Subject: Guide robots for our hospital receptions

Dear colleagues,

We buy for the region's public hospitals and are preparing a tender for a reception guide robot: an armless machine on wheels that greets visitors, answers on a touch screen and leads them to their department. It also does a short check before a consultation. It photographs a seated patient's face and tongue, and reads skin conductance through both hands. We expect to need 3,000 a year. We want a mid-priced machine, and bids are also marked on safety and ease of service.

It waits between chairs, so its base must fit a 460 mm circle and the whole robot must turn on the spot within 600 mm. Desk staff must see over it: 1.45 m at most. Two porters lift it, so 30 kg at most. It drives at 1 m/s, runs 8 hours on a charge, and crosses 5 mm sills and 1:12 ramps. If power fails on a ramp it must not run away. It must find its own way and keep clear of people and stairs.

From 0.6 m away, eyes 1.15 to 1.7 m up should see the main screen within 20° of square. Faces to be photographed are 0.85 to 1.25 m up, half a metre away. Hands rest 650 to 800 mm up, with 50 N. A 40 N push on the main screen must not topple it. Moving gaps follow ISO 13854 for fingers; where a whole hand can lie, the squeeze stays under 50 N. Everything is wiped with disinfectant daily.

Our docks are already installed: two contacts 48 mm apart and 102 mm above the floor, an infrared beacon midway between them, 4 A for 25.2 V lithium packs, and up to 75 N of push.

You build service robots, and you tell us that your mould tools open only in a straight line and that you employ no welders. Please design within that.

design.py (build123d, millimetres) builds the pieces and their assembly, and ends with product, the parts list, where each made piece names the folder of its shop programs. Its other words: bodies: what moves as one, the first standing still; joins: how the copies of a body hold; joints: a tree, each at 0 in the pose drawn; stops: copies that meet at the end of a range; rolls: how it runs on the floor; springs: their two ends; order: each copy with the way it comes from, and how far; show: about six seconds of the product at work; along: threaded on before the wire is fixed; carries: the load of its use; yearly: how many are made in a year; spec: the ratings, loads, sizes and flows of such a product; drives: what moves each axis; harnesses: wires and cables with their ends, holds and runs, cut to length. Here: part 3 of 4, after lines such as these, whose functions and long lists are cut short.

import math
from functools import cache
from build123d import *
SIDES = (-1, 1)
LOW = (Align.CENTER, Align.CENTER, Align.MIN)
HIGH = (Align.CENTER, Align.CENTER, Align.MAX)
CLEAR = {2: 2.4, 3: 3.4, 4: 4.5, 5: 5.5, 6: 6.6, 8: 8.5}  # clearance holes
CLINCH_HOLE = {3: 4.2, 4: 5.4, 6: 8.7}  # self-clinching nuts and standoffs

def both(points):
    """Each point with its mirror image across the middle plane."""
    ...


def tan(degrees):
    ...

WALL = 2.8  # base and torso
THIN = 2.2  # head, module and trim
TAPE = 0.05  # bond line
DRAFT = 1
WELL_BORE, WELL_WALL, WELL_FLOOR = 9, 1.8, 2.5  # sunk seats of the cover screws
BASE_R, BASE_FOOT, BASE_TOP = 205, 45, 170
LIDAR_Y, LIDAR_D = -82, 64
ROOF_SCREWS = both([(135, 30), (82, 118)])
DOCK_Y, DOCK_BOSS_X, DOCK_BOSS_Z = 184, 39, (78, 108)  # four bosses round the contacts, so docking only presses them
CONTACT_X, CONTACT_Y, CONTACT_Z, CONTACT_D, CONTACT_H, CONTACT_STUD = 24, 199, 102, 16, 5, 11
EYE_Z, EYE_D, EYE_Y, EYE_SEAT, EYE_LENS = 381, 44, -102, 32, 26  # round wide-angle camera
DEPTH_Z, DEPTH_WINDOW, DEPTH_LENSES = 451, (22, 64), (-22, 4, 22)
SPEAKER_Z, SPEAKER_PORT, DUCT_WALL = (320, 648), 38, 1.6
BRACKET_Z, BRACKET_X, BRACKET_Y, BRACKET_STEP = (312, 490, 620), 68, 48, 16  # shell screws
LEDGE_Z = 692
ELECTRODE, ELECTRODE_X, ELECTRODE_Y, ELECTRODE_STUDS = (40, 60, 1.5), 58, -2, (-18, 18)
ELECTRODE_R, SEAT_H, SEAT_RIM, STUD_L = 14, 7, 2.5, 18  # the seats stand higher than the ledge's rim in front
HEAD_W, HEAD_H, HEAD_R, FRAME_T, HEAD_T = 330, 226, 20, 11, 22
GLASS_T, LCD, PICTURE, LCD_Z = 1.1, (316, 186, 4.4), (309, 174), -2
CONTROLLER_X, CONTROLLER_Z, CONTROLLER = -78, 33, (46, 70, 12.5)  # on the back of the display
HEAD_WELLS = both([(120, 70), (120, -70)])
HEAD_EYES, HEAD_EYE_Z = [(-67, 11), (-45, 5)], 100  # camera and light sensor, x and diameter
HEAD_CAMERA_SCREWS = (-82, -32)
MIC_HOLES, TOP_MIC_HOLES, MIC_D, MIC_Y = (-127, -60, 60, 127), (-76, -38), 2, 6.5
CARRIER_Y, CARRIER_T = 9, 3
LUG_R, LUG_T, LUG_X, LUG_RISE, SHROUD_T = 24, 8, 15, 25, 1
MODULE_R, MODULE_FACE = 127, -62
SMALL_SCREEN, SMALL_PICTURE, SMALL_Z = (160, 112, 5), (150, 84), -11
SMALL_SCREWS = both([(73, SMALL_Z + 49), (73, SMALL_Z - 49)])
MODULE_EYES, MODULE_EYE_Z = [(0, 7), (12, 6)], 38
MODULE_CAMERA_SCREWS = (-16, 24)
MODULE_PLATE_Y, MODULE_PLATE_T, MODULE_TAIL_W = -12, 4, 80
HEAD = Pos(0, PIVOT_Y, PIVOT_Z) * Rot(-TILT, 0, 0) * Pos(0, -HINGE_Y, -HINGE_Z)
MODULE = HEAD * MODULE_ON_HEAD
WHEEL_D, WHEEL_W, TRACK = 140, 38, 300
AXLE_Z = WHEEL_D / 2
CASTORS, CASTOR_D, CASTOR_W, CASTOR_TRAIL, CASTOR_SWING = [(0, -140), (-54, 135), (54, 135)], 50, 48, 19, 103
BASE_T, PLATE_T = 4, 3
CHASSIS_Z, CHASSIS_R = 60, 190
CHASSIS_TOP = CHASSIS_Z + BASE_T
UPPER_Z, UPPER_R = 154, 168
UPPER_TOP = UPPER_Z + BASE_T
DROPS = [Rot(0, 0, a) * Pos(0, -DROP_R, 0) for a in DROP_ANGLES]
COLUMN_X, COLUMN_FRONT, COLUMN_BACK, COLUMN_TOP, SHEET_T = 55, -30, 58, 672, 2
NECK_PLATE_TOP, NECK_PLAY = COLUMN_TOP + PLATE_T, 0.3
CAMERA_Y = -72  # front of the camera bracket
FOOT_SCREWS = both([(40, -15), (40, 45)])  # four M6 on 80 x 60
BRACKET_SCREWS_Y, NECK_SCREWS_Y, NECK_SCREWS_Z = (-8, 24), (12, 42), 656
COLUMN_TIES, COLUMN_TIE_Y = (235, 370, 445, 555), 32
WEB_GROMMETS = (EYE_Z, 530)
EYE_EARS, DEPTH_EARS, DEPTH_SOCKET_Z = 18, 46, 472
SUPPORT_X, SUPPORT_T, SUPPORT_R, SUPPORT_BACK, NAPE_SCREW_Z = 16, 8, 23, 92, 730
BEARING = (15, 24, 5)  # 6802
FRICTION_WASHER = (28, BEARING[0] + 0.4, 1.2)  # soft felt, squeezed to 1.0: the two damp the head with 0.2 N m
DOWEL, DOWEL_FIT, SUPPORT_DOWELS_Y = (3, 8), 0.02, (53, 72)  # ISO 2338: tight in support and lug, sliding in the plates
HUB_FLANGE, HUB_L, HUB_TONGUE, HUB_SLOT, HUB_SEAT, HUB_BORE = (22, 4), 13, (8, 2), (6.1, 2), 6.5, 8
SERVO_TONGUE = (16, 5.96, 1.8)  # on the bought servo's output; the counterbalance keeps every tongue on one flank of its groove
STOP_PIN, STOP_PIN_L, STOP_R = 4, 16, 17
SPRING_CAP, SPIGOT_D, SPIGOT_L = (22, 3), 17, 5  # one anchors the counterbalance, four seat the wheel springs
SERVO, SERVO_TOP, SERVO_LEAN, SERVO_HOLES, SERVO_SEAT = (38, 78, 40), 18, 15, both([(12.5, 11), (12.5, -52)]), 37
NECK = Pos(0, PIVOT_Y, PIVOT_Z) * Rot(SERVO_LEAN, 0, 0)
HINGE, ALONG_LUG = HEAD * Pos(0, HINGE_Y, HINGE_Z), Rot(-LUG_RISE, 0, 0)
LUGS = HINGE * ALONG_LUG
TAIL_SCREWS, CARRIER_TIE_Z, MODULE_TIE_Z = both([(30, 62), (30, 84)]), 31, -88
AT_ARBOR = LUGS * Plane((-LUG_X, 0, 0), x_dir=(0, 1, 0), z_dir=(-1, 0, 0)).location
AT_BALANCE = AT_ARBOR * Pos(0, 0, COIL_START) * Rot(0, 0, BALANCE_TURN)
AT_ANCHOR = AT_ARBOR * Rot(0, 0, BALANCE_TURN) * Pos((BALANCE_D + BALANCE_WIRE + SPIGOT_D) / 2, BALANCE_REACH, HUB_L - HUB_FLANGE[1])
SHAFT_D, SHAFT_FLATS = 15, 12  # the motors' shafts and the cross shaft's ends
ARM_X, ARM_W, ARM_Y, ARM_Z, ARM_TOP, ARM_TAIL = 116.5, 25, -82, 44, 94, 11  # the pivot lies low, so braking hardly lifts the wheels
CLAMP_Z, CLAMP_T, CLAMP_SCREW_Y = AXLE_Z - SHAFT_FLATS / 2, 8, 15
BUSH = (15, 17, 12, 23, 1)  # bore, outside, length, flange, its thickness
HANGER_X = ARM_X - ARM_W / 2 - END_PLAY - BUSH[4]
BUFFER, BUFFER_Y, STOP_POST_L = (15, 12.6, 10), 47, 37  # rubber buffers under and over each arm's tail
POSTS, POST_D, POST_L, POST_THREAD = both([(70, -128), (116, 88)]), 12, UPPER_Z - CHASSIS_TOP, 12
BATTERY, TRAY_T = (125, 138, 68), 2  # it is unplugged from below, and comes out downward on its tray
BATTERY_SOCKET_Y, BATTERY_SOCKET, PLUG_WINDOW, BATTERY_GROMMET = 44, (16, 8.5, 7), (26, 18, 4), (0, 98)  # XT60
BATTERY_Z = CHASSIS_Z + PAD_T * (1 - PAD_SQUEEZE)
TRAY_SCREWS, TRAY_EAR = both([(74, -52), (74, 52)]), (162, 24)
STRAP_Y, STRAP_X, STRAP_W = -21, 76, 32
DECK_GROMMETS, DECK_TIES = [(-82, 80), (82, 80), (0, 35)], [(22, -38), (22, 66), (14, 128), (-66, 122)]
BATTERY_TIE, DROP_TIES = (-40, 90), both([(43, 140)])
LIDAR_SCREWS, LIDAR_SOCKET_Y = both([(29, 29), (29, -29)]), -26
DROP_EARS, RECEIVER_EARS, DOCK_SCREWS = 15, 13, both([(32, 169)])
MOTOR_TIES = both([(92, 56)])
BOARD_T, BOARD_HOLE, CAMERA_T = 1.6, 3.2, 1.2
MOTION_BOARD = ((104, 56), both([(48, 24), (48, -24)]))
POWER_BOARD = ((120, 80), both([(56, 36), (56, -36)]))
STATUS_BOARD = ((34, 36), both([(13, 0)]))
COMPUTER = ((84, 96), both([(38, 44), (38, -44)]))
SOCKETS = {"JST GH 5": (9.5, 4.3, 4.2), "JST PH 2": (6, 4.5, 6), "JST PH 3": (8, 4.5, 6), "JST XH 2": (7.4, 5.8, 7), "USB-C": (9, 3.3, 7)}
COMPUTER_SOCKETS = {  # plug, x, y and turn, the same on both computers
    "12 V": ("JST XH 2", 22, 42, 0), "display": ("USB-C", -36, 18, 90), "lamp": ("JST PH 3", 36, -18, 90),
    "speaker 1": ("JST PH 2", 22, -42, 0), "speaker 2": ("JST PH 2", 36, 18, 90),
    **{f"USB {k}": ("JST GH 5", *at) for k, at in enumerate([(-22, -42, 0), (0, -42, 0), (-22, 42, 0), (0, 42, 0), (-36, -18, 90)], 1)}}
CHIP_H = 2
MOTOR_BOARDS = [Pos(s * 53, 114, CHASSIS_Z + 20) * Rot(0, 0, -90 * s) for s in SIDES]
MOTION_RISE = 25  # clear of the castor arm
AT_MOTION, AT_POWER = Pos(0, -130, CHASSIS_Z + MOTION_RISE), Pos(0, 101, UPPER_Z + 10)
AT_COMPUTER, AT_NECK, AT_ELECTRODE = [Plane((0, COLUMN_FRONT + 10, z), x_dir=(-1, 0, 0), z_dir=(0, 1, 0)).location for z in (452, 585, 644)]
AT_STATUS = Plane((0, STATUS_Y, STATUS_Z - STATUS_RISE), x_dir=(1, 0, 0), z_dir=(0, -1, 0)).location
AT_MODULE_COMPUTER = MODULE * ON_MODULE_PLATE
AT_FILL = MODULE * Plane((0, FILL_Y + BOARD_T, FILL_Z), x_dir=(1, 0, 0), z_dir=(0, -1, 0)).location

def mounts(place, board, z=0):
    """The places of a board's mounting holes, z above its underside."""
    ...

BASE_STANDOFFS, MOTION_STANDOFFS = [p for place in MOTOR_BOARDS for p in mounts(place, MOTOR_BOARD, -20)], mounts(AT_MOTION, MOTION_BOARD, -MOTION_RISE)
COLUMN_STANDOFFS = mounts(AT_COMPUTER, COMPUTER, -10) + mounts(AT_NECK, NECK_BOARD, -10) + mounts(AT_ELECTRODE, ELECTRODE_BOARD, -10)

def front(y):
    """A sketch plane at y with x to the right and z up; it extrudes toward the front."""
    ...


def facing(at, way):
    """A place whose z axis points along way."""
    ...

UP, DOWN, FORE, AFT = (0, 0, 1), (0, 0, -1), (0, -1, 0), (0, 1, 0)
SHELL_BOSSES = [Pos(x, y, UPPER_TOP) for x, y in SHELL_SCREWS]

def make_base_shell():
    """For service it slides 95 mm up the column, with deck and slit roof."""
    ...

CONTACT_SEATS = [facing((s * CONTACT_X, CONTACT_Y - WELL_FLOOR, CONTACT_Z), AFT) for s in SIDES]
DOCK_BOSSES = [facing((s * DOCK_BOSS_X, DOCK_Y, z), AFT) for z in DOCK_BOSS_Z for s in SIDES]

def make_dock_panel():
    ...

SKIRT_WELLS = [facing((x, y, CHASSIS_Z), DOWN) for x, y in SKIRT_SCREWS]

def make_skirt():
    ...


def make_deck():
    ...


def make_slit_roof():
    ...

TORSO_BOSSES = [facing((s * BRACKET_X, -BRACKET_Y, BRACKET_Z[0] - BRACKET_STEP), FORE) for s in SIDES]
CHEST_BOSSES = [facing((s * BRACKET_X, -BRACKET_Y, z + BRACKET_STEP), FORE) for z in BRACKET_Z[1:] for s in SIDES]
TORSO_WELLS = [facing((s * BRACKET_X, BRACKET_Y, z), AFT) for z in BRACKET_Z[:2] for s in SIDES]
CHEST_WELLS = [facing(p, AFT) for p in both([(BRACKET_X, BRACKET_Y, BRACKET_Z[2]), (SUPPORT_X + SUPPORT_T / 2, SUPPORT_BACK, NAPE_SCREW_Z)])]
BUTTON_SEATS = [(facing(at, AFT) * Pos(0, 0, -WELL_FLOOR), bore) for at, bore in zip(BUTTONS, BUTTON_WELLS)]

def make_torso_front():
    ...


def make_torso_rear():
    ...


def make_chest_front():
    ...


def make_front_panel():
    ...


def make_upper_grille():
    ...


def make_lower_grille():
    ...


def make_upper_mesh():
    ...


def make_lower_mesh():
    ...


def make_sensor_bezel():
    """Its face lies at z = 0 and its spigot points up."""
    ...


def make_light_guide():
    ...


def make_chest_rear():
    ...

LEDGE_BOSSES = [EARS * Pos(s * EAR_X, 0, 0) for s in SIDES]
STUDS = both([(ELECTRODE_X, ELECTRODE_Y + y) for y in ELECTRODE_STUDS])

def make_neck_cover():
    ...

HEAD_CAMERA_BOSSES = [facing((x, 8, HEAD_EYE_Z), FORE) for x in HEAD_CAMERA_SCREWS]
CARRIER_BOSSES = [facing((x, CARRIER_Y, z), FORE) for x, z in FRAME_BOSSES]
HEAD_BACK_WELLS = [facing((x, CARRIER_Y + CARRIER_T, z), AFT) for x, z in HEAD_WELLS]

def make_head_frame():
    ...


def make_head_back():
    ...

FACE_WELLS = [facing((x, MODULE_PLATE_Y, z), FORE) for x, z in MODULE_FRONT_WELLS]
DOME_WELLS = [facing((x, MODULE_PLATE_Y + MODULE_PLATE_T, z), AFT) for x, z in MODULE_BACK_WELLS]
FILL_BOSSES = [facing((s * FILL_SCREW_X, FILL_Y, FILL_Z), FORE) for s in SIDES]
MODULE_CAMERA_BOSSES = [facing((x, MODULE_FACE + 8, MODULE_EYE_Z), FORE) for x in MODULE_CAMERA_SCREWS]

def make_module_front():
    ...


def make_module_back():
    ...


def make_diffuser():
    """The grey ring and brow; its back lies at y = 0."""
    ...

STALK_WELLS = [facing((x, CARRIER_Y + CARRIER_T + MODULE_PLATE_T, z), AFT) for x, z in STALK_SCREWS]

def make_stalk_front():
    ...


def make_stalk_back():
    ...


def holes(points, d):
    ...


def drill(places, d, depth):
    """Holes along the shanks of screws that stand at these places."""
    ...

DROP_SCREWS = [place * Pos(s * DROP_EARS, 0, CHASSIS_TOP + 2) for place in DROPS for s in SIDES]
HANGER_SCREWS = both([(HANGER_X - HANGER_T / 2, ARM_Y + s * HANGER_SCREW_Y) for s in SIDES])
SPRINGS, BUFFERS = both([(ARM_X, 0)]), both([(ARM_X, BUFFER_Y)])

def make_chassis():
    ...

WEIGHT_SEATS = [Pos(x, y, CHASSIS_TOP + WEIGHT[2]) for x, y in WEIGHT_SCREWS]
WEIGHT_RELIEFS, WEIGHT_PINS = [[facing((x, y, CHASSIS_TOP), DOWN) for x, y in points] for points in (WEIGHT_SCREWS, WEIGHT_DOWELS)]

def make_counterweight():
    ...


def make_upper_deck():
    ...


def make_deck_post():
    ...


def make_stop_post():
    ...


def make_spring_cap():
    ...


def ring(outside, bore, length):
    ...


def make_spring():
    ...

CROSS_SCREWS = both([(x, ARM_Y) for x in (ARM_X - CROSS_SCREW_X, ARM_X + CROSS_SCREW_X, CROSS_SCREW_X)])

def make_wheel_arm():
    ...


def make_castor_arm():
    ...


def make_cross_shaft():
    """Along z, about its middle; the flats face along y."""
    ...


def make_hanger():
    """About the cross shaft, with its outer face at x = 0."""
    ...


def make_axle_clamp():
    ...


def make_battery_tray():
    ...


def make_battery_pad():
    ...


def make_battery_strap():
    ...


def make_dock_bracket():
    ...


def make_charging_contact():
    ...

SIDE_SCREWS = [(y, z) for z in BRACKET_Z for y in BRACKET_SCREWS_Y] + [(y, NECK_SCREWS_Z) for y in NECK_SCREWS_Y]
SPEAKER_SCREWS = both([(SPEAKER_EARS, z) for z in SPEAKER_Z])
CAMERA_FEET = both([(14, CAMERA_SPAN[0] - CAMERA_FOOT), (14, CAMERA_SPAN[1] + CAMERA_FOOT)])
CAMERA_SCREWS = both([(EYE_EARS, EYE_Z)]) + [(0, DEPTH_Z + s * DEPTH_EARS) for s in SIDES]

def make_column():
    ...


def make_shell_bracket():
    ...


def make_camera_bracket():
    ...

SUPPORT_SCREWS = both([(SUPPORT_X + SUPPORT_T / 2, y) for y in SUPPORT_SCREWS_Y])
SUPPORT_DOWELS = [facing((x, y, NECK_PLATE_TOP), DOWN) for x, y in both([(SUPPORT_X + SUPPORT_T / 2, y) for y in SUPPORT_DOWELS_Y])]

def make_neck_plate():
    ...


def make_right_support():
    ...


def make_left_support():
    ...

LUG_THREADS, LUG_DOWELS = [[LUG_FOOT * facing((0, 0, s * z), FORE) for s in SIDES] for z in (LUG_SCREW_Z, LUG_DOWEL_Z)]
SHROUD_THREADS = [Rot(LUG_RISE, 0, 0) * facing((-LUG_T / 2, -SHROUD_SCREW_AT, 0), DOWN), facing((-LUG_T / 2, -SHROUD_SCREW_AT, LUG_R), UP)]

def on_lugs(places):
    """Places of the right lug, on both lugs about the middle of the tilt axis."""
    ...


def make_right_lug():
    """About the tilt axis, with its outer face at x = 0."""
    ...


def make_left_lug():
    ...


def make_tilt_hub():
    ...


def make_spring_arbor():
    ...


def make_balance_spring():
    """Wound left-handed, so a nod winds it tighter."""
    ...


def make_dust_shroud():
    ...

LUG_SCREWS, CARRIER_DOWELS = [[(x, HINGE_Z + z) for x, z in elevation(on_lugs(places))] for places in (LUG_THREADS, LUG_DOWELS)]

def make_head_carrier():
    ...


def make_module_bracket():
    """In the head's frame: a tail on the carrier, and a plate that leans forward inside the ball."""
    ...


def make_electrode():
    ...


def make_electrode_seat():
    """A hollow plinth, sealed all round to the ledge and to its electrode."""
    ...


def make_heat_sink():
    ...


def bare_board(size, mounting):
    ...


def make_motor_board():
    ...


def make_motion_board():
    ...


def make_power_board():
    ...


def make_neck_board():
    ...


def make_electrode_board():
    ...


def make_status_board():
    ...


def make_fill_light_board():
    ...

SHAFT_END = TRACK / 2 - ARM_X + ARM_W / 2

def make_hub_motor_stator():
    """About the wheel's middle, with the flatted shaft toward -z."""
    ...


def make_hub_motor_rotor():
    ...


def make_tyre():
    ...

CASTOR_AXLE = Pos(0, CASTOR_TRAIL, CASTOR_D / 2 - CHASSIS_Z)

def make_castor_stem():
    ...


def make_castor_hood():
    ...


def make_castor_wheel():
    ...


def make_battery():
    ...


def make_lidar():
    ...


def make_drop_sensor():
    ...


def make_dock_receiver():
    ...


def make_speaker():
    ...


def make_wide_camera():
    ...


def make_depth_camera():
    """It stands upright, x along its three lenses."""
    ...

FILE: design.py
def make_computer():
    with BuildPart() as computer:
        add(bare_board(*COMPUTER))
        Box(30, 30, BOARD_T + CHIP_H, align=LOW)
        for plug, x, y, turn in COMPUTER_SOCKETS.values():
            with Locations(Location((x, y, BOARD_T), turn)):
                Box(*SOCKETS[plug], align=LOW)
    return computer.part


def make_touchscreen():
    with BuildPart() as screen:
        with BuildSketch(front(GLASS_T)):
            RectangleRounded(HEAD_W - 4.8, HEAD_H - 4.8, HEAD_R - 2.4)
            for x, d in HEAD_EYES:
                holes([(x, HEAD_EYE_Z)], d + 0.4)
        extrude(amount=GLASS_T)
        with Locations(facing((0, GLASS_T, LCD_Z), AFT)):
            Box(*LCD, align=LOW)
        with Locations(facing((0, 0, LCD_Z), AFT)):
            Box(*PICTURE, 0.2, align=LOW, mode=Mode.SUBTRACT)
        with Locations(facing((CONTROLLER_X, GLASS_T + LCD[2], CONTROLLER_Z), AFT)):
            Box(*CONTROLLER, align=LOW)
    return screen.part


def camera_board(eyes, screws, lens):
    """A board on z = 0 with its lenses upward and a socket beneath."""
    middle = sum(screws) / 2
    with BuildPart() as camera:
        with BuildSketch():
            with Locations((middle, 0)):
                Rectangle(screws[1] - screws[0] + 7, 13)
            holes([(x, 0) for x in screws], CLEAR[2])
        extrude(amount=-CAMERA_T)
        for x, d in eyes:
            with Locations((x, 0)):
                Cylinder(d / 2, lens, align=LOW)
            drill([Pos(x, 0, lens)], d / 2, 0.4)
        with Locations((middle - 8, 0, -CAMERA_T)):
            Box(10, 6, 5, align=HIGH)
    return camera.part


def make_head_camera():
    return camera_board(HEAD_EYES, HEAD_CAMERA_SCREWS, 7.8)


def make_diagnostic_camera():
    return camera_board(MODULE_EYES, MODULE_CAMERA_SCREWS, 7.8 + SMALL_SCREEN[2])


def make_microphone_array():
    with BuildPart() as strip:
        Box(2 * MIC_HOLES[-1] + 12, 6, 1.6, align=LOW)
        with Locations(*[(x, 0) for x in MIC_HOLES]):
            Box(4, 3, 2.8, align=LOW)
            Cylinder(0.6, 2, align=LOW, mode=Mode.SUBTRACT)  # sound port, over a hole of the frame
        with Locations((CONTROLLER_X, 0)):
            Box(10, 4.5, 5, align=LOW)
    return strip.part


def make_small_screen():
    with BuildPart() as screen:
        with BuildSketch():
            with Locations((0, SMALL_Z)):
                RectangleRounded(*SMALL_SCREEN[:2], 5)
            holes(SMALL_SCREWS, CLEAR[3])
            for x, d in MODULE_EYES:
                holes([(x, MODULE_EYE_Z)], d + 0.4)
        extrude(amount=SMALL_SCREEN[2])
        drill([Pos(x, y, SMALL_SCREEN[2]) for x, y in SMALL_SCREWS], 7, 2)
        with Locations((0, SMALL_Z, SMALL_SCREEN[2])):  # the bezel's window
            Box(*SMALL_PICTURE, 2, align=HIGH, mode=Mode.SUBTRACT)
        chamfer(screen.edges(Select.LAST).filter_by(GeomType.LINE).group_by(Axis.Z)[-1], 1.5)
        with Locations((0, SMALL_Z)):
            Box(106, 60, 10, align=HIGH)
    return screen.part


def make_servo_case():
    """It stands on the support at z = 0, with a recess for the hub."""
    recess = HUB_FLANGE[1] + 2
    with BuildPart() as case:
        with BuildSketch():
            with Locations((0, SERVO_TOP)):
                RectangleRounded(*SERVO[:2], 7, align=(Align.CENTER, Align.MAX))
        extrude(amount=SERVO[2])
        chamfer(case.faces().sort_by(Axis.Z)[-1].edges(), 3)
        tops = [Pos(x, y, SERVO[2]) for x, y in SERVO_HOLES]
        drill(tops, CLEAR[3], SERVO[2])
        drill(tops, 6, SERVO[2] - SERVO_SEAT)
        drill([Pos(0, 0, recess)], HUB_FLANGE[0] + 1, recess)
        drill([Pos(0, 0, HUB_FLANGE[1] + 22.1)], 8.05, 22)
    return case.part


def make_servo_output():
    with BuildPart() as output:
        Cylinder(HUB_FLANGE[0] / 2, 1.9, align=LOW)
        Cylinder(4, 22, align=LOW)
        Box(*SERVO_TONGUE, align=HIGH)
    return output.part


def make_stop_button_body():
    with BuildPart() as body:
        Cylinder(10, 5, align=LOW)
        Cylinder(8, 10, align=HIGH)  # M16 x 1
        Cylinder(7.5, 28, align=HIGH)
        with GridLocations(7, 8, 2, 2):
            Box(2.8, 0.5, 34, align=HIGH)
        drill([Pos(0, 0, 5)], 12.2, 10)
    return body.part


def make_stop_button_head():
    with BuildPart() as head:
        with Locations((0, 0, 24)):
            Cylinder(15, 14, align=HIGH)
            fillet(head.edges().sort_by(Axis.Z)[-1], 5)
            Cylinder(6, 25, align=HIGH)
    return head.part


def make_power_button_body():
    with BuildPart() as body:
        Cylinder(9, 2, align=LOW)
        Cylinder(8, 15, align=HIGH)  # M16 x 1
        Cylinder(7, 26, align=HIGH)
        with GridLocations(8, 0, 2, 1):
            Box(0.5, 2.8, 33, align=HIGH)
        drill([Pos(0, 0, 2)], 12.2, 7.5)
    return body.part


def make_power_button_cap():
    with BuildPart() as cap:
        with Locations((0, 0, -3)):
            Cylinder(6, 5.3, align=LOW)
    return cap.part


def make_bush():
    with BuildPart() as bush:
        Cylinder(BUSH[3] / 2, BUSH[4], align=LOW)
        Cylinder(BUSH[1] / 2, BUSH[2] - BUSH[4], align=HIGH)
        drill([Pos(0, 0, BUSH[4])], BUSH[0], BUSH[2])
    return bush.part


def make_stop_pin():
    """DIN 7979 D, with its lead at z = 0 and a thread to pull it by."""
    lead = 0.63
    with BuildPart() as pin:
        Cone(STOP_PIN / 2 - lead * tan(15), STOP_PIN / 2, lead, align=LOW)
        with Locations((0, 0, lead)):
            Cylinder(STOP_PIN / 2, STOP_PIN_L - lead, align=LOW)
        fillet(pin.edges().sort_by(Axis.Z)[-1], 0.3)
        drill([Pos(0, 0, STOP_PIN_L)], 2.5, 5)
    return pin.part


def make_dowel():
    with BuildPart() as pin:
        Cylinder(DOWEL[0] / 2, DOWEL[1], align=LOW)
        chamfer(pin.edges().filter_by(GeomType.CIRCLE), 0.3)
    return pin.part


def make_buffer_stud():
    with BuildPart() as stud:
        Cylinder(2, 10, align=LOW)  # M4
        chamfer(stud.edges().sort_by(Axis.Z)[-1], 0.4)
        Cylinder(BUFFER[0] / 2 - 1, 1.5, align=HIGH)
    return stud.part


def make_buffer():
    with BuildPart() as rubber:
        Cone(BUFFER[1] / 2, BUFFER[0] / 2, BUFFER[2], align=HIGH)
        fillet(rubber.edges().sort_by(Axis.Z)[0], 0.9)
        add(make_buffer_stud(), mode=Mode.SUBTRACT)
    return rubber.part


@cache
def grommet(hole, bore, panel):
    """Quick-fit: a flange on top, and a tapered lip that snaps through the panel."""
    r, inner, top = hole / 2, bore / 2, panel + 2
    with BuildPart() as part:
        with BuildSketch(Plane.XZ) as half:
            Polygon((inner, -3), (r - 0.5, -3), (r + 0.8, -0.6), (r + 0.8, 0), (r, 0), (r, panel), (r + 2.5, panel), (r + 2.5, top), (inner, top), align=None)
            fillet(half.vertices().group_by(Axis.X)[0], 1.2)
        revolve(axis=Axis.Z)
    return part.part


SCREW_HEADS = {"cap": {3: (5.5, 3, 2.5), 4: (7, 4, 3), 5: (8.5, 5, 4), 6: (10, 6, 5)},  # ISO 4762: diameter, height, key
               "button": {3: (5.7, 1.65, 2), 4: (7.6, 2.2, 2.5), 5: (9.5, 2.75, 3)},  # ISO 7380
               "pan": {3: (5.6, 2.4, 0), 4: (8, 3.1, 0), 2.2: (4.2, 1.8, 0), 2.9: (5.5, 2.4, 0)}}  # ISO 7045 and thread-forming


@cache
def screw(kind, d, length):
    across_head, height, key = SCREW_HEADS[kind][d]
    with BuildPart() as part:
        Cylinder(across_head / 2, height, align=LOW)
        fillet(part.edges().sort_by(Axis.Z)[-1], height * (0.1 if kind == "cap" else 0.5))
        Cylinder(d / 2, length, align=HIGH)
        chamfer(part.edges().sort_by(Axis.Z)[0], d / 8)
        with BuildSketch(Plane.XY.offset(height)):
            if key:
                RegularPolygon(key / 2, 6, major_radius=False)
            else:
                Rectangle(0.9 * d, d / 5)
                Rectangle(d / 5, 0.9 * d)
        extrude(amount=-0.55 * height, mode=Mode.SUBTRACT)
    return part.part


@cache
def nut(d, flats, height):
    with BuildPart() as part:
        with BuildSketch():
            RegularPolygon(flats / 2, 6, major_radius=False)
            Circle(d / 2, mode=Mode.SUBTRACT)
        extrude(amount=height)
    return part.part


@cache
def clinch_nut(d):
    body, height = {3: (6.3, 1.5), 4: (7.9, 2), 6: (11, 4)}[d]
    with BuildPart() as part:
        Cylinder(body / 2, height, align=LOW)
        Cylinder(CLINCH_HOLE[d] / 2, 0.9, align=HIGH)
        drill([Pos(0, 0, height)], d, 6)
    return part.part


# ---------------------------------------------------------------- assembly

def outward(s, x, y, z):
    """A place on the left or right side, with z pointing away from the middle."""
    return facing((s * x, y, z), (s, 0, 0))


def on_level(points, z, way=UP):
    return [facing((x, y, z), way) for x, y in points]


def on_face(points, y, way):
    return [facing((x, y, z), way) for x, z in points]


def in_wells(places):
    return [place * Pos(0, 0, WELL_FLOOR) for place in places]


def in_bosses(places, grip):
    return [place * Rot(180, 0, 0) * Pos(0, 0, grip) for place in places]


AT_STOP, AT_POWER_BUTTON, AT_RELEASE = in_wells([seat for seat, _ in BUTTON_SEATS])
AT_SERVO = NECK * outward(1, SUPPORT_X + SUPPORT_T, 0, 0)
AT_BUFFERS = on_level(BUFFERS, CHASSIS_TOP, DOWN) + on_level(BUFFERS, UPPER_Z - STOP_POST_L)
AT_SPRING_CAPS = [p * Pos(0, 0, -SPRING_CAP[1] - SPIGOT_L) for p in on_level(SPRINGS, ARM_TOP, DOWN) + on_level(SPRINGS, UPPER_Z)]
AT_CAP_SCREWS = [*in_bosses(AT_SPRING_CAPS, 0), AT_ANCHOR * Pos(0, 0, SPRING_CAP[1] + SPIGOT_L)]
AT_MICS = HEAD * Pos(0, FRAME_T, THIN - HEAD_H / 2) * Rot(-DRAFT, 0, 0) * Pos(0, MIC_Y - FRAME_T, TAPE)
AT_TAIL = [HEAD * p for p in on_face(TAIL_SCREWS, CARRIER_Y + CARRIER_T + MODULE_PLATE_T, AFT)]
WASHER = (9, 4.3, 0.8)  # ISO 7089 M4
RING_LUG = 0.8  # a ring terminal between two nuts

if __name__ == "__main__":
    standoff, long_standoff = ring(CLINCH_HOLE[3], 3, 10), ring(CLINCH_HOLE[3], 3, 20)
    board_screw, cover_screw, boss_screw = screw("pan", 3, 6), screw("pan", 4, 8), screw("pan", 2.9, 9.5)
    castor_stem, castor_hood, castor_wheel, bush = make_castor_stem(), make_castor_hood(), make_castor_wheel(), make_bush()
    shell_bracket, computer, heat_sink = make_shell_bracket(), make_computer(), make_heat_sink()
    assembly = Compound(children=[
        Pos(0, 0, CHASSIS_Z) * make_chassis(),  # Chassis-1
        *[p * long_standoff for p in BASE_STANDOFFS],  # Long standoff
        *[p * ring(CLINCH_HOLE[3], 3, MOTION_RISE) for p in MOTION_STANDOFFS],  # Tall standoff
        *[p * castor_stem for p in on_level(CASTORS, CHASSIS_Z)],  # Castor stem
        *[p * castor_hood for p in on_level(CASTORS, CHASSIS_Z)],  # Castor hood
        *[p * CASTOR_AXLE * outward(s, 0, 0, 0) * castor_wheel for p in on_level(CASTORS, CHASSIS_Z) for s in SIDES],  # Castor wheel
        *[p * nut(8, 13, 9.2) for p in on_level(CASTORS[1:], CHASSIS_TOP)],  # Castor nut
        *[Pos(s * HANGER_X, ARM_Y, ARM_Z) * Rot(0, 0, 90 - 90 * s) * make_hanger() for s in SIDES],  # Hanger
        *[p * screw("button", 5, 14) for p in on_level(HANGER_SCREWS, CHASSIS_TOP)],  # Hanger screw
        *[outward(s, HANGER_X, ARM_Y, ARM_Z) * bush for s in SIDES],  # Bush
        Pos(0, ARM_Y, ARM_Z) * Rot(0, 90, 90) * make_cross_shaft(),  # Cross shaft-1
        *[Pos(s * ARM_X, 0, 0) * make_wheel_arm() for s in SIDES],  # Wheel arm
        Pos() * make_castor_arm(),  # Castor arm-1
        *[p * screw("cap", 5, 25) for p in on_level(CROSS_SCREWS, ARM_Z - SHAFT_FLATS / 2, DOWN)],  # Arm screw
        *[outward(s, TRACK / 2, 0, AXLE_Z) * make_hub_motor_stator() for s in SIDES],  # Hub motor stator
        *[outward(s, TRACK / 2, 0, AXLE_Z) * make_hub_motor_rotor() for s in SIDES],  # Hub motor rotor
        *[outward(s, TRACK / 2, 0, AXLE_Z) * make_tyre() for s in SIDES],  # Tyre
        *[Pos(s * ARM_X, 0, CLAMP_Z - CLAMP_T) * make_axle_clamp() for s in SIDES],  # Axle clamp
        *[facing((s * ARM_X, k * CLAMP_SCREW_Y, CLAMP_Z - CLAMP_T), DOWN) * screw("cap", 5, 20) for s in SIDES for k in SIDES],  # Clamp screw
        *[p * make_spring() for p in on_level(SPRINGS, ARM_TOP + SPRING_CAP[1])],  # Spring
        *[p * make_spring_cap() for p in (*AT_SPRING_CAPS, AT_ANCHOR)],  # Spring cap
        *[p * screw("cap", 4, 16) for p in AT_CAP_SCREWS],  # Spring cap screw
        *[p * make_stop_post() for p in on_level(BUFFERS, UPPER_Z - STOP_POST_L)],  # Stop post
        *[p * screw("cap", 4, 12) for p in on_level(BUFFERS, UPPER_TOP)],  # Stop post screw
        *[p * make_buffer_stud() for p in AT_BUFFERS],  # Buffer stud
        *[p * make_buffer() for p in AT_BUFFERS],  # Buffer
        Pos(0, 0, CHASSIS_Z - TRAY_T) * make_battery_tray(),  # Battery tray-1
        *[p * screw("button", 4, 6) for p in on_level(TRAY_SCREWS, CHASSIS_Z - TRAY_T, DOWN)],  # Tray screw
        Pos(0, 0, CHASSIS_Z) * make_battery_pad(),  # Battery pad-1
        Pos(0, 0, BATTERY_Z) * make_battery(),  # Battery-1
        Pos(0, STRAP_Y, CHASSIS_TOP) * make_battery_strap(),  # Battery strap-1
        *[Pos(s * STRAP_X, STRAP_Y, CHASSIS_TOP + PLATE_T) * screw("button", 4, 8) for s in SIDES],  # Strap screw
        *[p * Pos(0, 0, CHASSIS_TOP) * make_drop_sensor() for p in DROPS],  # Drop sensor
        *[p * board_screw for p in DROP_SCREWS],  # Drop sensor screw
        Pos() * make_dock_bracket(),  # Dock bracket-1
        *[p * screw("button", 4, 8) for p in on_level(DOCK_SCREWS, CHASSIS_TOP + PLATE_T)],  # Dock screw
        Pos() * make_dock_panel(),  # Dock panel-1
        *[p * screw("pan", 2.9, 13) for p in in_bosses(DOCK_BOSSES, PLATE_T)],  # Dock panel screw
        *[p * Rot(180, 0, 0) * make_charging_contact() for p in in_wells(CONTACT_SEATS)],  # Charging contact
        *[p * nut(4, 7, 3.2) for grip in (0, 3.2 + RING_LUG) for p in in_bosses(CONTACT_SEATS, grip)],  # Contact nut
        facing((0, DOCK_Y - PLATE_T, CONTACT_Z), FORE) * make_dock_receiver(),  # Dock receiver-1
        *[p * board_screw for p in on_face(both([(RECEIVER_EARS, CONTACT_Z)]), DOCK_Y - PLATE_T - 2, FORE)],  # Receiver screw
        *[p * make_motor_board() for p in MOTOR_BOARDS],  # Motor board
        AT_MOTION * make_motion_board(),  # Motion board-1
        *[p * Pos(0, 0, 20 + BOARD_T) * board_screw for p in BASE_STANDOFFS],  # Board screw
        *[p * board_screw for p in mounts(AT_MOTION, MOTION_BOARD, BOARD_T)],  # Board screw
        Pos() * make_counterweight(),  # Counterweight-1
        *[p * screw("cap", 5, 80) for p in WEIGHT_SEATS],  # Counterweight screw
        *[p * make_deck_post() for p in on_level(POSTS, CHASSIS_TOP)],  # Deck post
        *[p * screw("button", 5, 12) for p in on_level(POSTS, CHASSIS_Z, DOWN) + on_level(POSTS, UPPER_TOP)],  # Post screw
        Pos(0, 0, UPPER_Z) * make_upper_deck(),  # Upper deck-1
        *[p * clinch_nut(6) for p in on_level(FOOT_SCREWS, UPPER_Z, DOWN)],  # Clinch nut M6
        *[p * grommet(30, 24, BASE_T) for p in on_level(DECK_GROMMETS, UPPER_Z) + on_level([BATTERY_GROMMET], CHASSIS_Z)],  # Deck grommet
        *[p * standoff for p in mounts(AT_POWER, POWER_BOARD, -10)],  # Standoff
        AT_POWER * make_power_board(),  # Power board-1
        *[p * board_screw for p in mounts(AT_POWER, POWER_BOARD, BOARD_T)],  # Board screw
        Pos(0, LIDAR_Y, UPPER_TOP) * make_lidar(),  # Lidar-1
        *[Pos(0, LIDAR_Y) * p * screw("pan", 3, 8) for p in on_level(LIDAR_SCREWS, UPPER_TOP + 4)],  # Lidar screw
        Pos() * make_column(),  # Column-1
        *[p * screw("cap", 6, 12) for p in on_level(FOOT_SCREWS, UPPER_TOP + SHEET_T)],  # Column screw
        *[outward(-s, SHEET_T - COLUMN_X, y, z) * clinch_nut(4) for s in SIDES for y, z in SIDE_SCREWS],  # Clinch nut M4
        *[p * clinch_nut(3) for p in on_face(SPEAKER_SCREWS + CAMERA_FEET, COLUMN_FRONT + SHEET_T, AFT)],  # Clinch nut M3
        *[facing((0, COLUMN_FRONT + SHEET_T, z), FORE) * grommet(20, 15, SHEET_T) for z in WEB_GROMMETS],  # Column grommet
        *[p * standoff for p in COLUMN_STANDOFFS],  # Standoff

        *[p * computer for p in (AT_COMPUTER, AT_MODULE_COMPUTER)],  # Computer
        *[p * Pos(0, 0, BOARD_T + CHIP_H) * Rot(90, 0, 0) * heat_sink for p in (AT_COMPUTER, AT_MODULE_COMPUTER)],  # Heat sink
        AT_NECK * make_neck_board(),  # Neck board-1
        AT_ELECTRODE * make_electrode_board(),  # Electrode board-1
        *[p * Pos(0, 0, 10 + BOARD_T) * board_screw for p in COLUMN_STANDOFFS],  # Board screw
        Pos() * make_base_shell(),  # Base shell-1
        *[p * boss_screw for p in in_bosses(SHELL_BOSSES, BASE_T)],  # Shell screw
        Pos() * make_deck(),  # Deck-1
        Pos() * make_slit_roof(),  # Slit roof-1
        *[p * screw("pan", 4, 20) for p in on_level(ROOF_SCREWS, BASE_TOP + WALL)],  # Roof screw
        Pos() * make_skirt(),  # Skirt-1
        *[p * cover_screw for p in in_wells(SKIRT_WELLS)],  # Skirt screw
        *[Pos(0, 0, z) * Rot(0, 90 - 90 * s, 0) * shell_bracket for s in SIDES for z in BRACKET_Z],  # Shell bracket
        *[outward(s, COLUMN_X + SHEET_T, y, z) * screw("button", 4, 6) for s in SIDES for z in BRACKET_Z for y in BRACKET_SCREWS_Y],  # Bracket screw
        *[facing((0, COLUMN_FRONT, z), FORE) * make_speaker() for z in SPEAKER_Z],  # Speaker
        *[p * screw("pan", 3, 8) for p in on_face(SPEAKER_SCREWS, COLUMN_FRONT - 4, FORE)],  # Speaker screw
        Pos() * make_camera_bracket(),  # Camera bracket-1
        *[p * board_screw for p in on_face(CAMERA_FEET, COLUMN_FRONT - SHEET_T, FORE)],  # Camera bracket screw
        facing((0, CAMERA_Y, EYE_Z), FORE) * make_wide_camera(),  # Wide camera-1
        facing((0, CAMERA_Y, DEPTH_Z), FORE) * Rot(0, 0, 90) * make_depth_camera(),  # Depth camera-1
        *[p * board_screw for p in on_face(CAMERA_SCREWS, CAMERA_Y - 2, FORE)],  # Camera screw
        *[p * long_standoff for p in mounts(AT_STATUS, STATUS_BOARD, -20)],  # Long standoff
        AT_STATUS * make_status_board(),  # Status board-1
        *[p * board_screw for p in mounts(AT_STATUS, STATUS_BOARD, BOARD_T)],  # Board screw
        Pos() * make_torso_front(),  # Torso front-1
        Pos() * make_chest_front(),  # Chest front-1
        *[p * screw("pan", 2.9, 13) for p in in_bosses(TORSO_BOSSES + CHEST_BOSSES, SHEET_T)],  # Front screw
        Pos() * make_front_panel(),  # Front panel-1
        Pos() * make_upper_grille(),  # Upper grille-1
        Pos() * make_upper_mesh(),  # Upper mesh-1
        Pos() * make_lower_grille(),  # Lower grille-1
        Pos() * make_lower_mesh(),  # Lower mesh-1
        facing((0, EYE_Y, EYE_Z), AFT) * make_sensor_bezel(),  # Sensor bezel-1
        Pos() * make_light_guide(),  # Light guide-1
        Pos() * make_neck_plate(),  # Neck plate-1
        *[outward(s, COLUMN_X + NECK_PLAY + PLATE_T, y, NECK_SCREWS_Z) * screw("button", 4, 8) for s in SIDES for y in NECK_SCREWS_Y],  # Neck screw
        Pos() * make_left_support(),  # Left support-1
        Pos() * make_right_support(),  # Right support-1
        *[p * screw("cap", 4, 12) for p in on_level(SUPPORT_SCREWS, COLUMN_TOP, DOWN)],  # Support screw
        *[p * Pos(0, 0, PLATE_T - DOWEL[1]) * make_dowel() for p in SUPPORT_DOWELS + [HINGE * q for q in on_lugs(LUG_DOWELS)] + WEIGHT_PINS],  # Dowel
        *[NECK * outward(s, SUPPORT_X + SUPPORT_T - BEARING[2], 0, 0) * ring(BEARING[1], 18.4, BEARING[2]) for s in SIDES],  # Bearing outer ring
        *[NECK * outward(s, SUPPORT_X + SUPPORT_T - BEARING[2], 0, 0) * ring(17.9, BEARING[0], BEARING[2]) for s in SIDES],  # Bearing inner ring
        Pos() * make_neck_cover(),  # Neck cover-1
        *[p * screw("pan", 2.9, 13) for p in in_bosses(LEDGE_BOSSES, PLATE_T)],  # Ledge screw
        *[Pos(s * ELECTRODE_X, ELECTRODE_Y, LEDGE_Z) * make_electrode_seat() for s in SIDES],  # Electrode seat
        *[Pos(s * ELECTRODE_X, ELECTRODE_Y, LEDGE_Z + SEAT_H) * make_electrode() for s in SIDES],  # Electrode
        *[p * Cylinder(1.5, STUD_L, align=LOW) for p in on_level(STUDS, LEDGE_Z + SEAT_H + ELECTRODE[2], DOWN)],  # Electrode stud
        *[p * nut(3, 5.5, 2.4) for p in on_level(STUDS, LEDGE_Z - THIN, DOWN) + on_level(STUDS[2:], LEDGE_Z - THIN - 2.4 - RING_LUG, DOWN)],  # Electrode nut
        LUGS * Pos(-LUG_X, 0, 0) * make_left_lug(),  # Left lug-1
        LUGS * Pos(LUG_X, 0, 0) * make_right_lug(),  # Right lug-1
        *[HINGE * outward(s, LUG_X, 0, 0) * ring(*FRICTION_WASHER) for s in SIDES],  # Friction washer
        LUGS * outward(1, LUG_X, 0, 0) * make_tilt_hub(),  # Tilt hub-1
        AT_ARBOR * make_spring_arbor(),  # Spring arbor-1
        AT_BALANCE * make_balance_spring(),  # Balance spring-1
        *[HINGE * outward(s, LUG_X + HUB_SEAT, 0, 0) * screw("cap", 4, 14) for s in SIDES],  # Hub screw
        *[HINGE * outward(s, LUG_X - LUG_T, 0, -STOP_R) * make_stop_pin() for s in SIDES],  # Stop pin
        AT_SERVO * make_servo_case(),  # Servo case-1
        LUGS * outward(1, LUG_X + HUB_L, 0, 0) * make_servo_output(),  # Servo output-1
        *[AT_SERVO * Pos(x, y, SERVO_SEAT) * screw("cap", 3, 45) for x, y in SERVO_HOLES],  # Servo screw
        HINGE * make_dust_shroud(),  # Dust shroud-1
        *[HINGE * p * Pos(0, 0, SHROUD_T) * screw("button", 3, 6) for p in on_lugs(SHROUD_THREADS)],  # Shroud screw
        HEAD * make_head_carrier(),  # Head carrier-1
        *[HEAD * p * screw("button", 4, 10) for p in on_face(LUG_SCREWS, CARRIER_Y, FORE)],  # Lug screw
        *[HEAD * p * clinch_nut(3) for p in on_face(HEAD_WELLS, CARRIER_Y, FORE)],  # Clinch nut M3
        *[HEAD * p * clinch_nut(4) for p in on_face(TAIL_SCREWS, CARRIER_Y, FORE)],  # Clinch nut M4
        HEAD * make_head_frame(),  # Head frame-1
        *[HEAD * p * boss_screw for p in in_bosses(CARRIER_BOSSES, CARRIER_T)],  # Carrier screw
        HEAD * make_touchscreen(),  # Touchscreen-1
        HEAD * facing((0, 8, HEAD_EYE_Z), FORE) * make_head_camera(),  # Head camera-1
        *[HEAD * p * screw("pan", 2.2, 6) for p in in_bosses(HEAD_CAMERA_BOSSES, CAMERA_T)],  # Small screw
        AT_MICS * make_microphone_array(),  # Microphone array-1
        HEAD * make_head_back(),  # Head back-1
        *[HEAD * p * screw("pan", 3, 8) for p in in_wells(HEAD_BACK_WELLS)],  # Head back screw
        HEAD * make_module_bracket(),  # Module bracket-1
        *[p * ring(*WASHER) for p in AT_TAIL],  # Tail washer
        *[p * Pos(0, 0, WASHER[2]) * screw("button", 4, 10) for p in AT_TAIL],  # Tail screw
        HEAD * make_stalk_front(),  # Stalk front-1
        HEAD * make_stalk_back(),  # Stalk back-1
        *[HEAD * p * screw("pan", 2.9, 13) for p in in_wells(STALK_WELLS)],  # Stalk screw
        *[p * standoff for p in mounts(AT_MODULE_COMPUTER, COMPUTER, -10)],  # Standoff
        *[p * board_screw for p in mounts(AT_MODULE_COMPUTER, COMPUTER, BOARD_T)],  # Board screw
        MODULE * make_module_front(),  # Module front-1
        MODULE * make_module_back(),  # Module back-1
        *[MODULE * p * cover_screw for p in in_wells(FACE_WELLS + DOME_WELLS)],  # Module screw
        MODULE * Pos(0, MODULE_FACE - TAPE, 0) * make_diffuser(),  # Diffuser-1
        AT_FILL * make_fill_light_board(),  # Fill light board-1
        *[MODULE * p * boss_screw for p in in_bosses(FILL_BOSSES, BOARD_T)],  # Fill light screw
        MODULE * facing((0, MODULE_FACE + 8, MODULE_EYE_Z), FORE) * make_diagnostic_camera(),  # Diagnostic camera-1
        *[MODULE * p * screw("pan", 2.2, 6) for p in in_bosses(MODULE_CAMERA_BOSSES, CAMERA_T)],  # Small screw
        MODULE * facing((0, MODULE_FACE, 0), FORE) * make_small_screen(),  # Small screen-1
        *[MODULE * p * boss_screw for p in on_face(SMALL_SCREWS, MODULE_FACE - SMALL_SCREEN[2] + 2, FORE)],  # Screen screw
        Pos() * make_torso_rear(),  # Torso rear-1
        Pos() * make_chest_rear(),  # Chest rear-1
        *[p * cover_screw for p in in_wells(TORSO_WELLS + CHEST_WELLS)],  # Rear screw
        *[facing((s * BRACKET_X, BRACKET_Y - SHEET_T, z), FORE) * clinch_nut(4) for s in SIDES for z in BRACKET_Z],  # Clinch nut M4
        *[p * clinch_nut(3) for p in on_face(CAMERA_SCREWS, CAMERA_Y + SHEET_T, AFT) + on_face(both([(RECEIVER_EARS, CONTACT_Z)]), DOCK_Y, AFT)],  # Clinch nut M3
        AT_STOP * make_stop_button_body(),  # Stop button body-1
        AT_STOP * make_stop_button_head(),  # Stop button head-1
        AT_POWER_BUTTON * make_power_button_body(),  # Power button body-1
        AT_POWER_BUTTON * make_power_button_cap(),  # Power button cap-1
        AT_RELEASE * make_power_button_body(),  # Release button body-1
        AT_RELEASE * make_power_button_cap(),  # Release button cap-1
        *[p * nut(16, 19, 3) for p in in_bosses([seat for seat, _ in BUTTON_SEATS], 0)],  # Button nut
    ])


# ---------------------------------------------------------------- wiring

def point(place, *at):
    return [round(v, 2) for v in (place * Pos(*at)).position]


def way_of(place, way):
    return [round(v, 5) for v in ((place * Pos(*way)).position - place.position).normalized()]


LEFT, RIGHT = (-1, 0, 0), (1, 0, 0)
HEAD_FORE, HEAD_AFT = way_of(HEAD, FORE), way_of(HEAD, AFT)
LUG_FORE, LUG_AFT = way_of(LUGS, FORE), way_of(LUGS, AFT)
MODULE_FORE, MODULE_AFT = way_of(MODULE, FORE), way_of(MODULE, AFT)

# Plugs, from pin 1 on
MOTOR_SENSOR_PINS = ["+5V", "GND", "HALL_U", "HALL_V", "HALL_W", "ENC_A", "ENC_B", "TEMP"]
CAN_PINS = ["CANH", "GND", "CANL", "STOP"]
BASE_LINK_PINS = ["+5V", "GND", "BAT_SENSE", "DOCKED", "STOP", "DRIVE_ON", "RELAY_SENSE"]
NECK_LINK_PINS = ["ON", "COIL", "STOP", "DOCKED", "LIVE", "FREE"]
BUTTON_PINS = ["LOOP", "COIL", "STOP", "GND", "KEY", "GND", "LIVE", "FREE"]
USB_PINS = [None, "USB_N", "USB_P", "GND", "GND"]
LIDAR_PINS = ["+5V", "GND", "LIDAR_TX", "LIDAR_RX"]
SERVO_PINS = ["SERVO_12V", "GND", "BUS_A", "BUS_B"]
ELECTRODE_PINS = ["+5V", "GND", "METER_TX", "METER_RX"]
STATUS_PINS = ["+5V", "STATUS"]
FILL_PINS = ["+12V", "GND", "DIM"]


def sensor_pins(signal):
    return ["+5V", "GND", signal]


DROP_PLUGS = {"J7": (1, 2), "J8": (3, 4), "J9": (5, 6, 7)}  # the sensors on each socket of the motion board


def drop_pins(ref):
    return [net for k in DROP_PLUGS[ref] for net in sensor_pins(f"DROP{k}")]


def socket(board, ref, **more):
    return {"board": board, "ref": ref, **more}


def end(copy, by, at, out, row=RIGHT, frame=Pos(), **more):
    return {"on": copy, "by": by, "at": point(frame, *at), "out": way_of(frame, out), "row": way_of(frame, row), **more}


def port(name, module=False, **more):
    """One of a computer's ten sockets."""
    plug, x, y, turn = COMPUTER_SOCKETS[name]
    return end(f"Computer-{1 + module}", plug, (x, y, BOARD_T + SOCKETS[plug][2]), UP, AFT if turn else RIGHT, AT_MODULE_COMPUTER if module else AT_COMPUTER, **more)


def drop_socket(k):
    return end(f"Drop sensor-{k}", "JST PH 3", (0, 0, CHASSIS_TOP + 12), UP, frame=DROPS[k - 1], keyed="label")


def fork(at, along, frame=Pos(), **more):
    return {"at": point(frame, *at), "along": way_of(frame, along), **more}


def column_ties(s, heights, **more):
    return {f"tie {z}": fork((s * (COLUMN_X - SHEET_T - 3.5), COLUMN_TIE_Y, z), UP, tie="Column-1", **more) for z in heights}


def module_tape(x, z):
    return fork((x, MODULE_PLATE_Y + MODULE_PLATE_T + 1.5, z), UP, MODULE, by="tape", on="Module bracket-1")


def colour(net, k):
    return "black" if net.startswith("GND") else "red" if k == 1 else ("blue", "yellow", "green", "white", "orange", "violet", "grey")[k - 2]


def wires(nets, a, b, size="AWG26", amps=0.05):
    """Pin to pin between two ends; "X>Y" is a net with another name at each."""
    return [[net, f"{a}.{k}", f"{b}.{k}", f"{size} {colour(net, k)}", amps] for k, net in enumerate(nets, 1)]


def drop_wires(ref):
    return [[net, f"drops.{k + 1}", f"drop {DROP_PLUGS[ref][k // 3]}.{k % 3 + 1}", f"AWG26 {colour(net, k % 3 + 1)}", 0.05] for k, net in enumerate(drop_pins(ref))]


def drop_ends(ref, **more):
    return {"drops": socket(MOTION, ref, **more), **{f"drop {k}": drop_socket(k) for k in DROP_PLUGS[ref]}}


def usb(a, b, pins=()):
    cores = [[net, str(k), str(k), colour(net, k), 0.01] for k, net in enumerate(pins[:4], 1) if net]
    return {"kind": "screened USB cable", "d": 3, "from": a, "to": b, **({"cores": cores} if cores else {"amps": 0.4})}


def lead(name, after, a, b, way, nets=None, size="AWG26", amps=0.05, cover=None, holds=None):
    """A harness with two ends: loose wires, or a USB cable."""
    content = {"wires": wires(nets, "a", "b", size, amps)} if nets else {"cables": [usb("a", "b", USB_PINS if "board" in a else ())]}
    run = ["a", *way, "b"]
    return {"name": name, "after": after, "ends": {"a": a, "b": b}, "holds": holds or {}, "runs": [{"via": run, "cover": cover} if cover else run], **content}


def motor_lead(hand, k, s):
    board = f"Motor board-{k}"
    phases = [[net, f"motor.{net}", f"phases.{n}", f"AWG18 silicone {shade}", 4] for n, (net, shade) in enumerate(zip("UVW", ("yellow", "green", "blue")), 1)]
    sensors = [[net, f"motor.{net}", f"sensors.{n}", f"AWG28 silicone {colour(net, n)}", 0.03] for n, net in enumerate(MOTOR_SENSOR_PINS, 1)]
    return {"name": f"{hand} motor lead", "after": "Board screw-1",
            "ends": {"motor": end(f"Hub motor stator-{k}", "lead", (s * (TRACK / 2 - SHAFT_END), 0, AXLE_Z), (-s, 0, 0), AFT, pitch=0.6), "phases": socket(board, "J2"), "sensors": socket(board, "J3")},
            "holds": {"tie": fork((*MOTOR_TIES[k - 1], CHASSIS_TOP + 3.5), AFT, tie="Chassis-1")},
            "runs": [{"via": ["motor", 80, [s * 84, 20, 75], "tie"], "cover": "braid"}, ["tie", 110, [s * 102, 76, 92], [s * 96, 100, 120], "phases"],
                     {"via": ["tie", 145, [s * 88, 70, 90], [s * 56, 74, 106], [s * 28, 108, 110], "sensors"], "cover": "twisted"}],
            "wires": phases + sensors}


# Rails
#   25.2 V, 15 A fuse   battery, 15 Ah with BMS; charged at 4 A from the dock contacts through a 6.3 A fuse and a diode (Battery lead, Dock lead)
#   25.2 V, 2 x 8 A     drives, behind the 30 A stop relay K1 and the soft-start transistors on the power board (Drive supply); 4 A each at rated power; a diode leads braking current back
#   25.2 V, 0.5 A fuse  live even when switched off, for the release button (Column supply, Button lead)
#   12 V, 5 A           power board U1: computers, screens, tilt servo, fill light and relays, 3 A (Column supply); neck board F1 to F4 fuse head, servo, computer and stop loop
#   5 V, 1.5 A fuse     power board U2: motion board, lidar, drop sensors and dock receiver, 0.75 A (Base loom)
# Motors, encoders and brakes
#   hub motors          a three-phase bridge on each motor board, 8 A peak either way; without power its relay shorts the phases; Hall sensors, encoder and thermistor on its J3 (motor leads);
#                       CAN and the stop signal (Base loom)
#   tilt servo          driver and encoder in its case, 2 A peak; 12 V behind the neck board's stop relay, and RS-485, from its J7 (Servo lead);
#                       it needs no brake: without power the counterbalanced head stays or rises, and a finger lifts it
# Sensors and buttons
#   lidar, drop sensors, dock receiver     motion board J6, J7 to J9 and J5; the inertial sensor is on that board. Map and depth camera keep it from stairs; drop sensors guard slow moves
#   wide and depth cameras, speakers       main computer; head camera and microphones by the touchscreen's hub (Head trunk)
#   diagnostic camera, screen, fill light  module computer
#   electrodes                             isolated electrode board J2; the neck board tells it to stop on the dock, and does not lower the head while it reads skin
#   stop button                            one contact feeds the coils of both stop relays, the other tells neck, motion and motor boards to brake (Button lead, Column supply)
#   power button                           starts the converters through Q1 on the power board; the neck board then holds Q1 on and reads the key. After a press, or on a low battery,
#                                          it lets go once both computers have shut down (Button lead, Column supply)
#   release button                         while held, it feeds both shorting relays from the battery, so the stopped or switched-off robot rolls freely (Base loom)
POWER, MOTION, NECK_PCB, SCREEN = "Power board-1", "Motion board-1", "Neck board-1", "Touchscreen-1"
BASE_OPEN, COLUMN_UP, TORSO_OPEN, HEAD_ON = "Post screw-5", "Column screw-1", "Speaker screw-1", "Servo screw-1"
DISPLAY_Y, DISPLAY_SIDE = 15.6, CONTROLLER_X + CONTROLLER[0] / 2  # the touchscreen's sockets
USB_WIRES = ["+5V", "USB_N", "USB_P", "GND"]
LOW_TIE, MIDDLE_TIE, HIGH_TIE, TOP_TIE = column_ties(1, COLUMN_TIES)

HARNESSES = [
    motor_lead("Left", 1, -1),
    motor_lead("Right", 2, 1),
    *[{"name": f"{hand} drop sensor lead", "after": "Board screw-1", "ends": drop_ends(ref, keyed="each reaches only its own socket"), "holds": {},
       "runs": [["drops", 70, [s * 52, -160, 108], f"drop {inner}"], ["drops", 125, [s * 80, -148, 112], f"drop {outer}"]], "wires": drop_wires(ref)}
      for hand, ref, s, inner, outer in (("Left", "J7", -1, 2, 1), ("Right", "J8", 1, 3, 4))],
    lead("Lidar lead", BASE_OPEN, socket(MOTION, "J6", keyed="blue housing"), end("Lidar-1", "JST PH 4", (0, LIDAR_Y + LIDAR_SOCKET_Y, UPPER_TOP - 4), DOWN), [70], LIDAR_PINS, amps=0.4),
    {"name": "Battery lead", "after": BASE_OPEN,
     "ends": {"pack": end("Battery-1", "XT60", (0, BATTERY_SOCKET_Y, BATTERY_Z), DOWN, after="Tray screw-1"), "inlet": socket(POWER, "J1")},
     "holds": {"tie": fork((*BATTERY_TIE, UPPER_Z - 4), LEFT, tie="Upper deck-1")},
     "runs": [["pack", 205, [0, 58, 35], [0, 88, 37], [*BATTERY_GROMMET, CHASSIS_Z], [*BATTERY_GROMMET, 120], "tie", 170, [-76, 82, 148], [-84, 78, 165], [-82, 78, 200], [-66, 84, 220], "inlet"]],
     "wires": [["GND", "pack.1", "inlet.1", "AWG14 silicone black", 9.5], ["BAT", "pack.2", "inlet.2", "AWG14 silicone red", 9.5]]},
    {"name": "Dock lead", "after": "Contact nut-3",
     "ends": {**{pole: end(f"Contact nut-{k}", "ring M4", (s * CONTACT_X, CONTACT_Y - WELL_FLOOR - 3.2, CONTACT_Z), UP, FORE) for pole, k, s in (("plus", 1, -1), ("minus", 2, 1))},
              "inlet": socket(POWER, "J2", after=BASE_OPEN)},
     "holds": {"fork": fork((-20, 160, 132), (-1, -2, 0)), "tie": fork((*DECK_TIES[3], UPPER_Z - 3), FORE, tie="Upper deck-1", after=BASE_OPEN)},
     "runs": [["plus", 43, [-CONTACT_X, 184, 128], "fork"], ["minus", 70, [16, 184, 130], "fork"], {"via": ["fork", 70, "tie", 190, [-72, 96, 146], [-78, 86, 156], [-74, 96, 196], [-36, 122, 208], "inlet"], "cover": "twisted"}],
     "wires": [["DOCK", "plus.1", "inlet.2", "AWG18 silicone red", 4], ["GND", "minus.1", "inlet.1", "AWG18 silicone black", 4]]},
    {"name": "Drive supply", "after": BASE_OPEN,
     "ends": {**{f"out {k}": socket(POWER, f"J{k + 2}", keyed="either way round") for k in (1, 2)}, **{f"in {k}": socket(f"Motor board-{k}", "J1") for k in (1, 2)}},
     "holds": {"above": fork((44, 114, 204), (1, -1, 0)), "below": fork((58, 104, 132), (-1, 1, 0))},
     "runs": [["out 1", 60, "above"], ["out 2", 50, "above"], {"via": ["above", 135, [80, 84, 190], [82, 80, 156], "below"], "cover": "braid"},
              ["below", 175, [0, 118, 134], [-66, 96, 124], "in 1"], ["below", 65, "in 2"]],
     "wires": [wire for k, net in enumerate(("VM_LEFT", "VM_RIGHT"), 1) for wire in wires([f"{net}>VM", "GND"], f"out {k}", f"in {k}", "AWG18 silicone", 4)]},
    {"name": "Base loom", "after": BASE_OPEN,
     "ends": {"link": socket(MOTION, "J1"), "usb": socket(MOTION, "J2"), "ir": socket(MOTION, "J5", keyed="red housing"), "power": socket(POWER, "J5"), "host": port("USB 1", after=COLUMN_UP),
              **{f"can {k}": socket(MOTION, f"J{k + 2}", keyed="either way round") for k in (1, 2)}, **{f"motor {k}": socket(f"Motor board-{k}", "J4") for k in (1, 2)},
              "receiver": end("Dock receiver-1", "JST GH 3", (0, DOCK_Y - PLATE_T - 8, CONTACT_Z), FORE), **drop_ends("J9")},
     "holds": {"fork": fork((24, -112, 130), (0, 1, 2)), "riser": fork((0, 35, 180), UP),
               **{name: fork((x, y, UPPER_Z - 4), AFT, tie="Upper deck-1") for name, (x, y) in zip(("front", "rear", "tail"), DECK_TIES)}, **column_ties(1, COLUMN_TIES[:2], after=COLUMN_UP),
               **{name: fork((x, y, UPPER_Z - 2), RIGHT, tie="Upper deck-1") for name, (x, y) in zip(("left", "right"), DROP_TIES)}},
     "runs": [["link", 41, "fork"], ["usb", 47, "fork"], ["ir", 38, "fork"], ["can 1", 41, "fork"], ["can 2", 45, "fork"], ["drops", 41, "fork"],
              {"via": ["fork", 95, [23, -84, 148], "front"], "cover": "braid"},
              ["front", 110, [26, 14, 146], "rear"], ["rear", 80, "motor 2"], ["rear", 65, "tail"], ["tail", 85, [0, 146, 130], "motor 1"], ["tail", 80, [6, 150, 118], "receiver"],
              ["tail", 72, [-8, 148, 144], "left", 120, "drop 5"], ["tail", 112, [16, 160, 120], [8, 166, 92], "drop 6"], ["tail", 38, "right", 120, "drop 7"],
              {"via": ["front", 110, [4, 14, 144], [0, 34, 158], "riser"], "cover": "braid"}, ["riser", 90, [18, 58, 204], "power"],
              ["riser", 85, LOW_TIE, 140, MIDDLE_TIE, 75, "host"]],
     "wires": [*wires(BASE_LINK_PINS, "link", "power", amps=0.75), *wires(sensor_pins("IR"), "ir", "receiver"), *[wire for k in (1, 2) for wire in wires(CAN_PINS, f"can {k}", f"motor {k}")],
               *drop_wires("J9"), *[["FREE", f"power.{len(BASE_LINK_PINS) + k}", f"motor {k}.{len(CAN_PINS) + 1}", "AWG26 brown", 0.02] for k in (1, 2)]],
     "cables": [usb("usb", "host", USB_PINS)]},

    {"name": "Column supply", "after": COLUMN_UP,
     "ends": {"out": socket(POWER, "J6", keyed="blue housing"), "control": socket(POWER, "J7"), "in": socket(NECK_PCB, "J1"), "buttons": socket(NECK_PCB, "J2", keyed="red housing")},
     "holds": column_ties(-1, COLUMN_TIES),
     "runs": [["out", 100, LOW_TIE], ["control", 115, LOW_TIE], {"via": [LOW_TIE, 140, MIDDLE_TIE, 80, HIGH_TIE, 115, TOP_TIE], "cover": "braid"}, [TOP_TIE, 50, "in"], [TOP_TIE, 65, "buttons"]],
     "wires": [*wires(["+12V", "GND"], "out", "in", "AWG18 silicone", 3), *wires(NECK_LINK_PINS, "control", "buttons", amps=0.1)]},
    lead("Computer supply", COLUMN_UP, socket(NECK_PCB, "J3"), port("12 V"), [90, [-20, 10, 528]], ["HOST_12V", "GND"], "AWG22", 0.9),
    lead("Neck link", COLUMN_UP, socket(NECK_PCB, "J4"), port("USB 3"), [100, [22, 16, 528]]),
    lead("Wide camera lead", TORSO_OPEN, end("Wide camera-1", "JST GH 4", (0, CAMERA_Y + 4, EYE_Z), AFT), port("USB 2"), [125, [2, -29, EYE_Z], [0, -2, 376], [0, 14, 394]]),
    lead("Depth camera lead", TORSO_OPEN, end("Depth camera-1", "JST GH 6", (0, CAMERA_Y + 4, DEPTH_SOCKET_Z), AFT), port("USB 4"), [150, [2, -49, 500], [2, -29, 528], [0, 10, 514]]),
